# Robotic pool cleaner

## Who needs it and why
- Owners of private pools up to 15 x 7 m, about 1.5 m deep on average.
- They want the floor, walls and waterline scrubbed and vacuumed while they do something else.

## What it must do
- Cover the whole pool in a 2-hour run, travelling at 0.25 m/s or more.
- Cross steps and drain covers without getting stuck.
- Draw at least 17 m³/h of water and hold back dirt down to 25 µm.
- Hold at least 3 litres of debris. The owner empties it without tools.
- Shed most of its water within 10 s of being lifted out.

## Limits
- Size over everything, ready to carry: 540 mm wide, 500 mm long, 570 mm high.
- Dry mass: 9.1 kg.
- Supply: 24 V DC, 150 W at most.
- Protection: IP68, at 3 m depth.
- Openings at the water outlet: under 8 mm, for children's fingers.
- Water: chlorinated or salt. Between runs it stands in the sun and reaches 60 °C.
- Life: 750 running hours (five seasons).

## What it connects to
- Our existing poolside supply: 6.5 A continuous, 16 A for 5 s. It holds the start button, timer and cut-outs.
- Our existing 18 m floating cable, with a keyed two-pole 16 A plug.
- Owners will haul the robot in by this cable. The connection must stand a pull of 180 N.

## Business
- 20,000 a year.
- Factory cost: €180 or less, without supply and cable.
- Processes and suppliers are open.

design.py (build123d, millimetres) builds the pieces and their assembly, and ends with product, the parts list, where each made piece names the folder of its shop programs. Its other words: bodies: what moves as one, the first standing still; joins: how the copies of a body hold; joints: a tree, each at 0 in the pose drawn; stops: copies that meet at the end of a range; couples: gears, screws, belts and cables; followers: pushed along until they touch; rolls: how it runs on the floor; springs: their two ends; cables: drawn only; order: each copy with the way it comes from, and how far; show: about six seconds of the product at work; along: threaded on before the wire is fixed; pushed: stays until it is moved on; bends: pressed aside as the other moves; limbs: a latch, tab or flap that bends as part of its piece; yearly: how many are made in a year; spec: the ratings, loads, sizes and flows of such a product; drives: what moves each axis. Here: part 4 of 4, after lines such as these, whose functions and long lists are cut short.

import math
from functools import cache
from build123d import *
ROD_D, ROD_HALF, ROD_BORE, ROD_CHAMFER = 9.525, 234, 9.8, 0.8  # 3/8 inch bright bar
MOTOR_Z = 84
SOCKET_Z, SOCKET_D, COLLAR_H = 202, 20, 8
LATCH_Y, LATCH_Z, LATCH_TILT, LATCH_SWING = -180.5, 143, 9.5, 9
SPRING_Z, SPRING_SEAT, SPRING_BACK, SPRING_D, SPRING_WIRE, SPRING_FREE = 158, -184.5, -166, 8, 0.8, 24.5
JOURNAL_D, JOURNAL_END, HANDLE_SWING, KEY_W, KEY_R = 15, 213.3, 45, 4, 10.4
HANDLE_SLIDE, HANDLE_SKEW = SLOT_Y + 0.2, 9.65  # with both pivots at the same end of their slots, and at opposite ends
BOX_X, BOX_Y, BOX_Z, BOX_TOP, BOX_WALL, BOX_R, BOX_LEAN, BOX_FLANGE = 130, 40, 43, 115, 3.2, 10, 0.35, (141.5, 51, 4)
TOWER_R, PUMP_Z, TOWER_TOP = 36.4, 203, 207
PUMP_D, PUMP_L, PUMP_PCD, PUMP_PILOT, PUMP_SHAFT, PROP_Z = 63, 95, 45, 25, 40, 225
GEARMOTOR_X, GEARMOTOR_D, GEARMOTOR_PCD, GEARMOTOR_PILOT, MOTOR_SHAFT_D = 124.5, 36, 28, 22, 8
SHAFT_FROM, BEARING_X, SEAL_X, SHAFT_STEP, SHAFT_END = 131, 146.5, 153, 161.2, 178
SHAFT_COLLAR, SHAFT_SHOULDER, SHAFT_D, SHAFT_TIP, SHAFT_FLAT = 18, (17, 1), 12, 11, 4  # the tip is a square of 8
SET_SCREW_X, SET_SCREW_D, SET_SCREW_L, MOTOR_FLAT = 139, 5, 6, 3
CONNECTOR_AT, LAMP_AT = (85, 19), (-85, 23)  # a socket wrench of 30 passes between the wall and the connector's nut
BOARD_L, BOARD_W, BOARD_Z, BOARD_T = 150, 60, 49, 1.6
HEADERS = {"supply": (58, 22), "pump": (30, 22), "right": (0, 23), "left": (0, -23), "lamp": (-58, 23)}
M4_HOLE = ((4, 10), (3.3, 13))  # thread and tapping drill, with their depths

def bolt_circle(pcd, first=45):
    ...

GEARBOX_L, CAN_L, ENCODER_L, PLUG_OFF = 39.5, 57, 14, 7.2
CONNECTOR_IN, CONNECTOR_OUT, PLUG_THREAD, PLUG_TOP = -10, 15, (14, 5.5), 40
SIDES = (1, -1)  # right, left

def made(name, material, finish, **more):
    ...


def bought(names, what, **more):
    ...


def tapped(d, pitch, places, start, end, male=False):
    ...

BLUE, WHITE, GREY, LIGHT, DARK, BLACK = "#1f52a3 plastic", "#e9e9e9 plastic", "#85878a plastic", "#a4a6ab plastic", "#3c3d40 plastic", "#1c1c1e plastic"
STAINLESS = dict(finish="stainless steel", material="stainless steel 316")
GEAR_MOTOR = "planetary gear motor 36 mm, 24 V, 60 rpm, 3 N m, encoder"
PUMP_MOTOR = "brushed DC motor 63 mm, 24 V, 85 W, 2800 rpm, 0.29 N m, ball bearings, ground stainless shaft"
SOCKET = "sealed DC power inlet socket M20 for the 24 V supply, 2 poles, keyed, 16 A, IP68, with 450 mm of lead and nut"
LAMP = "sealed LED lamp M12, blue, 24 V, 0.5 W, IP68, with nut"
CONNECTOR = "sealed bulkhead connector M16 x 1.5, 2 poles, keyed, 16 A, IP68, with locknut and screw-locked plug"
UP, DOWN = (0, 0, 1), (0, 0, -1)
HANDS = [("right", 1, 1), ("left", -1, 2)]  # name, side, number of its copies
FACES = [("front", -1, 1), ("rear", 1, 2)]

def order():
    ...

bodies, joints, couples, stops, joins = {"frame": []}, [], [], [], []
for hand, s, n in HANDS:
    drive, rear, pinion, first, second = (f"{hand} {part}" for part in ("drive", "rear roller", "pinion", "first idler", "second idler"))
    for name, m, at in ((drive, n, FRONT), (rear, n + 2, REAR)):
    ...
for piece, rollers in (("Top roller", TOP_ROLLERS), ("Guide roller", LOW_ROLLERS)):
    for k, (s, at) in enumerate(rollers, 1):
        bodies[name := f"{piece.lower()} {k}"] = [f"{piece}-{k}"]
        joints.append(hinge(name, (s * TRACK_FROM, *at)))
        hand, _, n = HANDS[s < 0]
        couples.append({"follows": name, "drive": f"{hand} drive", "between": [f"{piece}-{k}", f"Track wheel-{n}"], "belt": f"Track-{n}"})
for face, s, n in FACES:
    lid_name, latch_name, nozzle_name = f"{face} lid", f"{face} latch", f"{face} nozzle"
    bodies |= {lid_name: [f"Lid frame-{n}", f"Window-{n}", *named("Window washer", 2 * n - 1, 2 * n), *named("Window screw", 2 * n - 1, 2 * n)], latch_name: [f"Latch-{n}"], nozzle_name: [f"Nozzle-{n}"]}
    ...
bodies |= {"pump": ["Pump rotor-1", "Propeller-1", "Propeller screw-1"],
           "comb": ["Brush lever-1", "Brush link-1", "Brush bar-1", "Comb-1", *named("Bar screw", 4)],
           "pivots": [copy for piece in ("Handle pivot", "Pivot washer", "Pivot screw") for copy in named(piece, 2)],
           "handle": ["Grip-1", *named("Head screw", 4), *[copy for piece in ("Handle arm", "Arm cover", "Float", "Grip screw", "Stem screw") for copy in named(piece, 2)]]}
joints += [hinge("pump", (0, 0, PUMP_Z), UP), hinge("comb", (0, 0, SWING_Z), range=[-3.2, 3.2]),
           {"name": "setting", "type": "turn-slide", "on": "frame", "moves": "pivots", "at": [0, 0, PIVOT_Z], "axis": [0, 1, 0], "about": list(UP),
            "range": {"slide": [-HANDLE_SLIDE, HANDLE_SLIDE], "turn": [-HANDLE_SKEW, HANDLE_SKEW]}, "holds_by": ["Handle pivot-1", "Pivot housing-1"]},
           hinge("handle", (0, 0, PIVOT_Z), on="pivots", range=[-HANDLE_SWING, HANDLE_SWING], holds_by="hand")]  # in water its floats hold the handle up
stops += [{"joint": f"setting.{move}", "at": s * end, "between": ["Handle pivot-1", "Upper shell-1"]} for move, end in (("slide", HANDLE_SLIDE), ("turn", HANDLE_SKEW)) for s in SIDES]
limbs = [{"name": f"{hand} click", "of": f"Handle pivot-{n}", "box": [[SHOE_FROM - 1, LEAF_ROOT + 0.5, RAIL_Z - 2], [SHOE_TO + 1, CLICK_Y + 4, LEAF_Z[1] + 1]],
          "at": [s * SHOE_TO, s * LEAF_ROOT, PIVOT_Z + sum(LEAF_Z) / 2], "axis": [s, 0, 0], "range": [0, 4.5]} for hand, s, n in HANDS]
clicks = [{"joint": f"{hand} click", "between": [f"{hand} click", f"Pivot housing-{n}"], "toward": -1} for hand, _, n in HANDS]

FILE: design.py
stops += [{"joint": "handle", "at": s * HANDLE_SWING, "between": ["Handle arm-1", "Handle pivot-1"]} for s in SIDES]
joins += [["Grille-1", "Upper shell-1", "snap"], ["Pump seal-1", "Motor box-1", "press"], ["Desiccant-1", "Box cover-1", "press"]]

PLUG_X = GEARMOTOR_X - GEARBOX_L - CAN_L - ENCODER_L - 4
HEADER_Z = BOARD_Z + BOARD_T + 4


def cable(d, finish, *points):
    return {"d": d, "finish": finish, "through": [["frame", list(at), list(way)] for at, way in points]}


def lead(d, colour, start, slack, header, pole):
    """From above to a plug on the board, with slack enough to lower the box's cover."""
    return cable(d, f"{colour} rubber", (start, DOWN), (slack, DOWN), ((HEADERS[header][0] + pole, HEADERS[header][1], HEADER_Z), DOWN))


product = {
    "name": "Robotic pool cleaner",
    "yearly": 20000,
    "pieces": {
        **made("Tub", "ABS", DARK), **made("Lower body", "ASA", WHITE), **made("Upper shell", "ASA", BLUE), **made("Top panel", "ASA", WHITE), **made("Trim strip", "ASA", GREY),
        **made("Lid frame", "ASA", BLUE), **made("Latch", "acetal (POM)", "#d8d8d8 plastic"), **made("Latch spring", "stainless steel 316", "stainless steel"),
        **made("Window", "PC", "clear"),
        **made("Grille", "ASA", WHITE), **made("Lid seal", "TPE", DARK), **made("Body float", "foam", "dark grey foam"), **made("Filter seal", "foam", "dark grey foam"),
        **made("Side cover", "ASA", WHITE), **made("Bumper A", "PP", LIGHT), **made("Bumper B", "PP", LIGHT), **made("Socket collar", "ASA", BLUE),
        **made("Handle pivot", "acetal (POM)", DARK), **made("Pivot housing", "ABS", DARK),
        **made("Handle arm", "ASA", BLUE), **made("Arm cover", "ASA", WHITE), **made("Float", "foam", "white foam"), **made("Grip", "PVC", BLUE),
        **made("Roller rod", "stainless steel 316", "stainless steel", threads=[hole for s in SIDES for hole in tapped(4, 0.7, [(0, 0)], s * ROD_HALF, s * (ROD_HALF - M4_HOLE[0][1]))]),
        **made("Roller tube", "ABS", "#96989b plastic"), **made("Track wheel", "acetal (POM)", LIGHT), **made("Centre bush", "acetal (POM)", LIGHT),
        **made("Brush sleeve", "TPE", GREY), **made("Comb", "TPE", GREY),
        **made("Track", "TPU", GREY), **made("Gear plate", "PP-GF30", DARK), **made("Pinion", "acetal (POM)", LIGHT), **made("Idler", "acetal (POM)", DARK),
        **made("Top roller", "acetal (POM)", DARK), **made("Guide roller", "acetal (POM)", LIGHT),
        **made("Brush lever", "acetal (POM)", DARK), **made("Brush link", "acetal (POM)", DARK), **made("Brush bar", "PVC", GREY),
        **made("Nozzle", "TPE", DARK), **made("Drain flap", "rubber EPDM", "black rubber"), **made("Intake flap", "rubber EPDM", "black rubber"),
        **made("Filter basket", "PP", LIGHT, set=True), **made("Filter grip", "PP", LIGHT), **made("Filter cloth", "fabric", "#4a4c50 fabric"),
        **made("Motor box", "PP-GF30", BLACK), **made("Box cover", "PP-GF30", BLACK), **made("Motor adapter", "PP-GF30", BLACK), **made("Seal housing", "PP-GF30", BLACK),
        **made("Drive shaft", "stainless steel 316", "stainless steel", threads=tapped(4, 0.7, [(0, 0)], SHAFT_END, SHAFT_END - 10) + [{"male": False, "d": SET_SCREW_D, "pitch": 0.8, "from": [SHAFT_COLLAR / 2, 0, SET_SCREW_X], "to": [4, 0, SET_SCREW_X]}]),
        **made("Propeller", "PP-GF30", GREY), **made("Duct", "ABS", DARK), **made("Control board", "FR4", "green"),
        **bought("Gearbox", GEAR_MOTOR, material="steel and zinc", finish="steel", grams=181.7, threads=tapped(3, 0.5, bolt_circle(GEARMOTOR_PCD), 0, -7)),
        **bought("Drive motor", GEAR_MOTOR, material="zinc steel", finish="grey zinc steel", grams=227),
        **bought("Gearbox shaft", GEAR_MOTOR, material="steel C45", finish="steel", grams=11),
        **bought("Pump motor", PUMP_MOTOR, material="zinc steel", finish="grey zinc steel", grams=720, threads=tapped(4, 0.7, bolt_circle(PUMP_PCD), 0, -11)),
        **bought("Pump rotor", PUMP_MOTOR, **STAINLESS, grams=380, threads=tapped(4, 0.7, [(0, 0)], PUMP_SHAFT, PUMP_SHAFT - 11)),
        **bought("Bearing inner ring, Bearing outer ring", "BEARING 6802"),
        **bought("Drive seal", "rotary shaft seal 12 x 22 x 7, type AS, twin lip, nbr, stainless spring", material="rubber NBR", finish="black rubber", grams=4.4),
        **bought("Pump seal", "rotary shaft seal 8 x 22 x 7, type AS, twin lip, nbr, stainless spring", material="rubber NBR", finish="black rubber", grams=5.1),
        **bought("Housing ring", "ORING 42x2.5"),
        **bought("Box gasket", "O-ring 208 x 3, EPDM", material="rubber EPDM", finish="black rubber", grams=5.5),
        **bought("Box connector", CONNECTOR, material="PA6", finish="black plastic", grams=9, threads=tapped(16, 1.5, [(0, 0)], 0, CONNECTOR_IN, True) + tapped(PLUG_THREAD[0], 1, [(0, 0)], PLUG_THREAD[1], CONNECTOR_OUT, True)),
        **bought("Connector nut", CONNECTOR, material="PA6", finish="black plastic", grams=1.3, threads=tapped(16, 1.5, [(0, 0)], 0, -4.5)),
        **bought("Plug", CONNECTOR, material="PA6", finish="black plastic", grams=9, threads=tapped(PLUG_THREAD[0], 1, [(0, 0)], PLUG_THREAD[1], CONNECTOR_OUT + 2)),
        **bought("Sealing washer", "bonded seal washer M4, 4.9 x 8.6 x 1, stainless with a self-centring nbr lip", **STAINLESS, grams=0.3),
        **bought("Lamp", LAMP, material="PC", finish="#3a7bff plastic", grams=6, threads=tapped(12, 1, [(0, 0)], 0, -16, True)),
        **bought("Lamp nut", LAMP, material="PA6", finish="black plastic", grams=0.5, threads=tapped(12, 1, [(0, 0)], 0, -3)),
        **bought("Socket", SOCKET, material="PA6", finish=LIGHT, grams=22, threads=tapped(SOCKET_D, 1.5, [(0, 0)], 0, -18, True)),
        **bought("Socket nut", SOCKET, material="PA6", finish=GREY, grams=1.5, threads=tapped(SOCKET_D, 1.5, [(0, 0)], 0, -5)),
        **bought("Desiccant", "silica gel sachet 8 g", material="fabric", finish="#d9c9a3 fabric", grams=8),
        **bought("Window screw", "TAPPING 2.9x6.5", **STAINLESS), **bought("Board screw, Tie screw", "TAPPING 2.9x9.5", **STAINLESS),
        **bought("Swing screw, Drain screw, Duct screw, Plate screw", "TAPPING 3.5x9.5", **STAINLESS),
        **bought("Idler screw, Bar screw, Housing screw, Panel screw, Grille screw, Head screw, Stem screw", "TAPPING 3.5x13", **STAINLESS),
        **bought("Cover screw, Box screw, Foot screw, Body screw, Keeper screw, Pivot screw, Float screw", "TAPPING 4.2x16", **STAINLESS), **bought("Post screw, Grip screw", "TAPPING 4.2x22", **STAINLESS),
        # Machine screws and set screws come with a thread-locking patch; the pump motor's are tightened to 0.6 N m, 19 MPa on the glass-filled tower
        **bought("Gearbox screw", "ISO7045 M3x12", **STAINLESS), **bought("Pinion screw, Propeller screw, Rod screw", "ISO7045 M4x10", **STAINLESS), **bought("Pump screw", "ISO7045 M4x12", **STAINLESS),
        **bought("Set screw", "ISO4026 M5x6", **STAINLESS),
        **bought("Window washer", "large washer ISO7093 M3, 9 x 0.8, stainless", **STAINLESS, grams=0.35),
        **bought("Swing washer, Pinion washer, Drain washer", "large washer ISO7093 M4, 12 x 1, stainless", **STAINLESS, grams=0.8),
        **bought("Idler washer, Keeper washer, Pivot washer, Float washer", "penny washer M4, 20 x 1.2, stainless", **STAINLESS, grams=2.8),
    },
    "bodies": bodies,
    "joins": joins,
    "joints": joints,
    "stops": stops,
    "couples": couples,
    "bends": [[f"Lid seal-{n}", f"{piece}-{n}"] for _, _, n in FACES for piece in ("Window", "Lid frame")],
    "followers": [{"joint": "comb", "between": ["Brush lever-1", "Pinion-1"], "pushed": True}, *clicks],
    "limbs": limbs,
    "springs": [{"copy": f"Latch spring-{n}", "from": ["frame", [0, -s * SPRING_BACK, SPRING_Z]], "to": [f"{face} latch", [0, -s * SPRING_SEAT, SPRING_Z]]} for face, s, n in FACES],

    "rolls": {"along": [0, -1, 0], "wheels": [[name, f"Brush sleeve-{m}"] for m, name in enumerate(("right drive", "left drive", "right rear roller", "left rear roller"), 1)]},
    # 3 N m and 60 rpm at the gear motor, times 30 / 24 and three meshes of 95%; the current limit sets the peak, which keeps the teeth under 38 MPa
    "drives": [*[{"joint": f"{hand} drive", "by": [f"Gearbox-{n}", f"Gearbox shaft-{n}"], "rated": 3.2, "peak": 5.2, "speed": 288} for hand, _, n in HANDS],
               {"joint": "pump", "by": ["Pump motor-1", "Pump rotor-1"], "rated": 0.29, "peak": 0.6, "speed": 16800}],
    # 24 V, 6.5 A, and 16 A for 5 s, from the poolside supply (its button, timer and cut-outs switch the output off) to the keyed socket, and by its lead and the box's connector to J1 and the fast 8 A fuse F1.
    # At their ratings all would take 6.4 A with gear motors of 79% efficiency, and 7.0 A at 60%: U2 adds up the currents that U8, U4 and U5 report, and slows the pump to hold 6.2 A.
    # Short peaks pass: 7.6 to 8.6 A for the second in which the tracks push at a wall before they reverse, and 12.1 to 13.1 A at all peaks together, which pours and plugs bear.
    # 24 V rail: pump motor, 4.3 A and 8.9 A at the start, switched by Q1 over a shunt that amplifier U8 reads, lead to J2, whose plug differs from J1's.
    # Behind F2 and F3, 2.5 A each: gear motors, 1.0 to 1.3 A each, H-bridges U4 and U5 whose limit is set at 5.2 / 3.2 times the measured rated current, 1.6 to 2.1 A, two leads each to J3 and J4. Behind F4, 0.25 A: U1, and the lamp, 20 mA, Q2, lead to J5.
    # 5 V rail, 40 mA, from U1: gate driver U6, and U3 for 3.3 V, 30 mA: controller U2, gyroscope U7, U8, and the two Hall encoders, whose four-core leads share J3 and J4.
    # There is no brake and no stop button on the robot. The supply and its floating cable with the swivel are left out
    "cables": [
        cable(7, "black rubber", ((195, 0, SOCKET_Z - 0.3), (-1, 0, 0)), ((140, -28, 197), (-1, -0.2, 0)), ((85, -36, 192), (-1, 0, -0.25)), ((58, -36, 160), DOWN), ((90, -32, 130), (1, 0.1, 0)),
              ((130, -24, 135), (1, 0.4, 0.4)), ((150, 0, 163), (0, 0.5, 1)), ((118, 19, 195), (-1, 0, 0)), ((*CONNECTOR_AT, BOX_TOP + PLUG_TOP), DOWN)),  # its loop lets the body be lifted off
        *[lead(2.4, colour, (CONNECTOR_AT[0] - 2 * s, CONNECTOR_AT[1], BOX_TOP + CONNECTOR_IN), (105, 27 + 1.5 * s, 68), "supply", -2.5 * s) for s, colour in zip(SIDES, ("red", "black"))],
        *[lead(2.4, colour, (14 + 2 * s, 22, PUMP_Z - PUMP_L), (52, 27 + 1.5 * s, 82), "pump", 2 * s) for s, colour in zip(SIDES, ("red", "black"))],
        *[cable(d, f"{colour} rubber", ((s * PLUG_X, s * PLUG_OFF, MOTOR_Z + pole), (-s, 0, 0)), ((0, s * 20, MOTOR_Z + pole), (-s * 0.3, s, 0)), ((-s * (32 + pole), s * 28, MOTOR_Z - 9), DOWN), ((HEADERS[hand][0] - pole, HEADERS[hand][1], HEADER_Z), DOWN))
          for hand, s, _ in HANDS for d, colour, pole in ((2.6, "grey", 2.5), (1.5, "red", -3), (1.5, "black", -5.5))],
        *[lead(1.5, colour, (LAMP_AT[0] + 1.25 * s, LAMP_AT[1], BOX_TOP - 16), (-108, 27 + s, 68), "lamp", 1.25 * s) for s, colour in zip(SIDES, ("blue", "black"))],
    ],
    "order": order(),
    "show": [{"light": True, "seconds": 0.2}, {"move": {"setting.turn": HANDLE_SKEW}, "seconds": 0.6}, {"move": {"roll": 300, "pump": 1440, "handle": -35}, "seconds": 2, "steady": True},
             {"move": {"roll": 0, "pump": 2880, "handle": 0}, "seconds": 1.8, "steady": True}, {"move": {"setting.turn": 0}, "seconds": 0.4},
             {"move": {"front latch": LATCH_SWING}, "seconds": 0.3}, {"move": {"front lid": 100}, "seconds": 0.9}, {"move": {"front lid": 0}, "seconds": 0.7}, {"move": {"front latch": 0}, "seconds": 0.2}],
    "spec": {"grams": 9100, "size": [None, None, 513], "volts": 24, "watts": 150, "ip": 68},
}
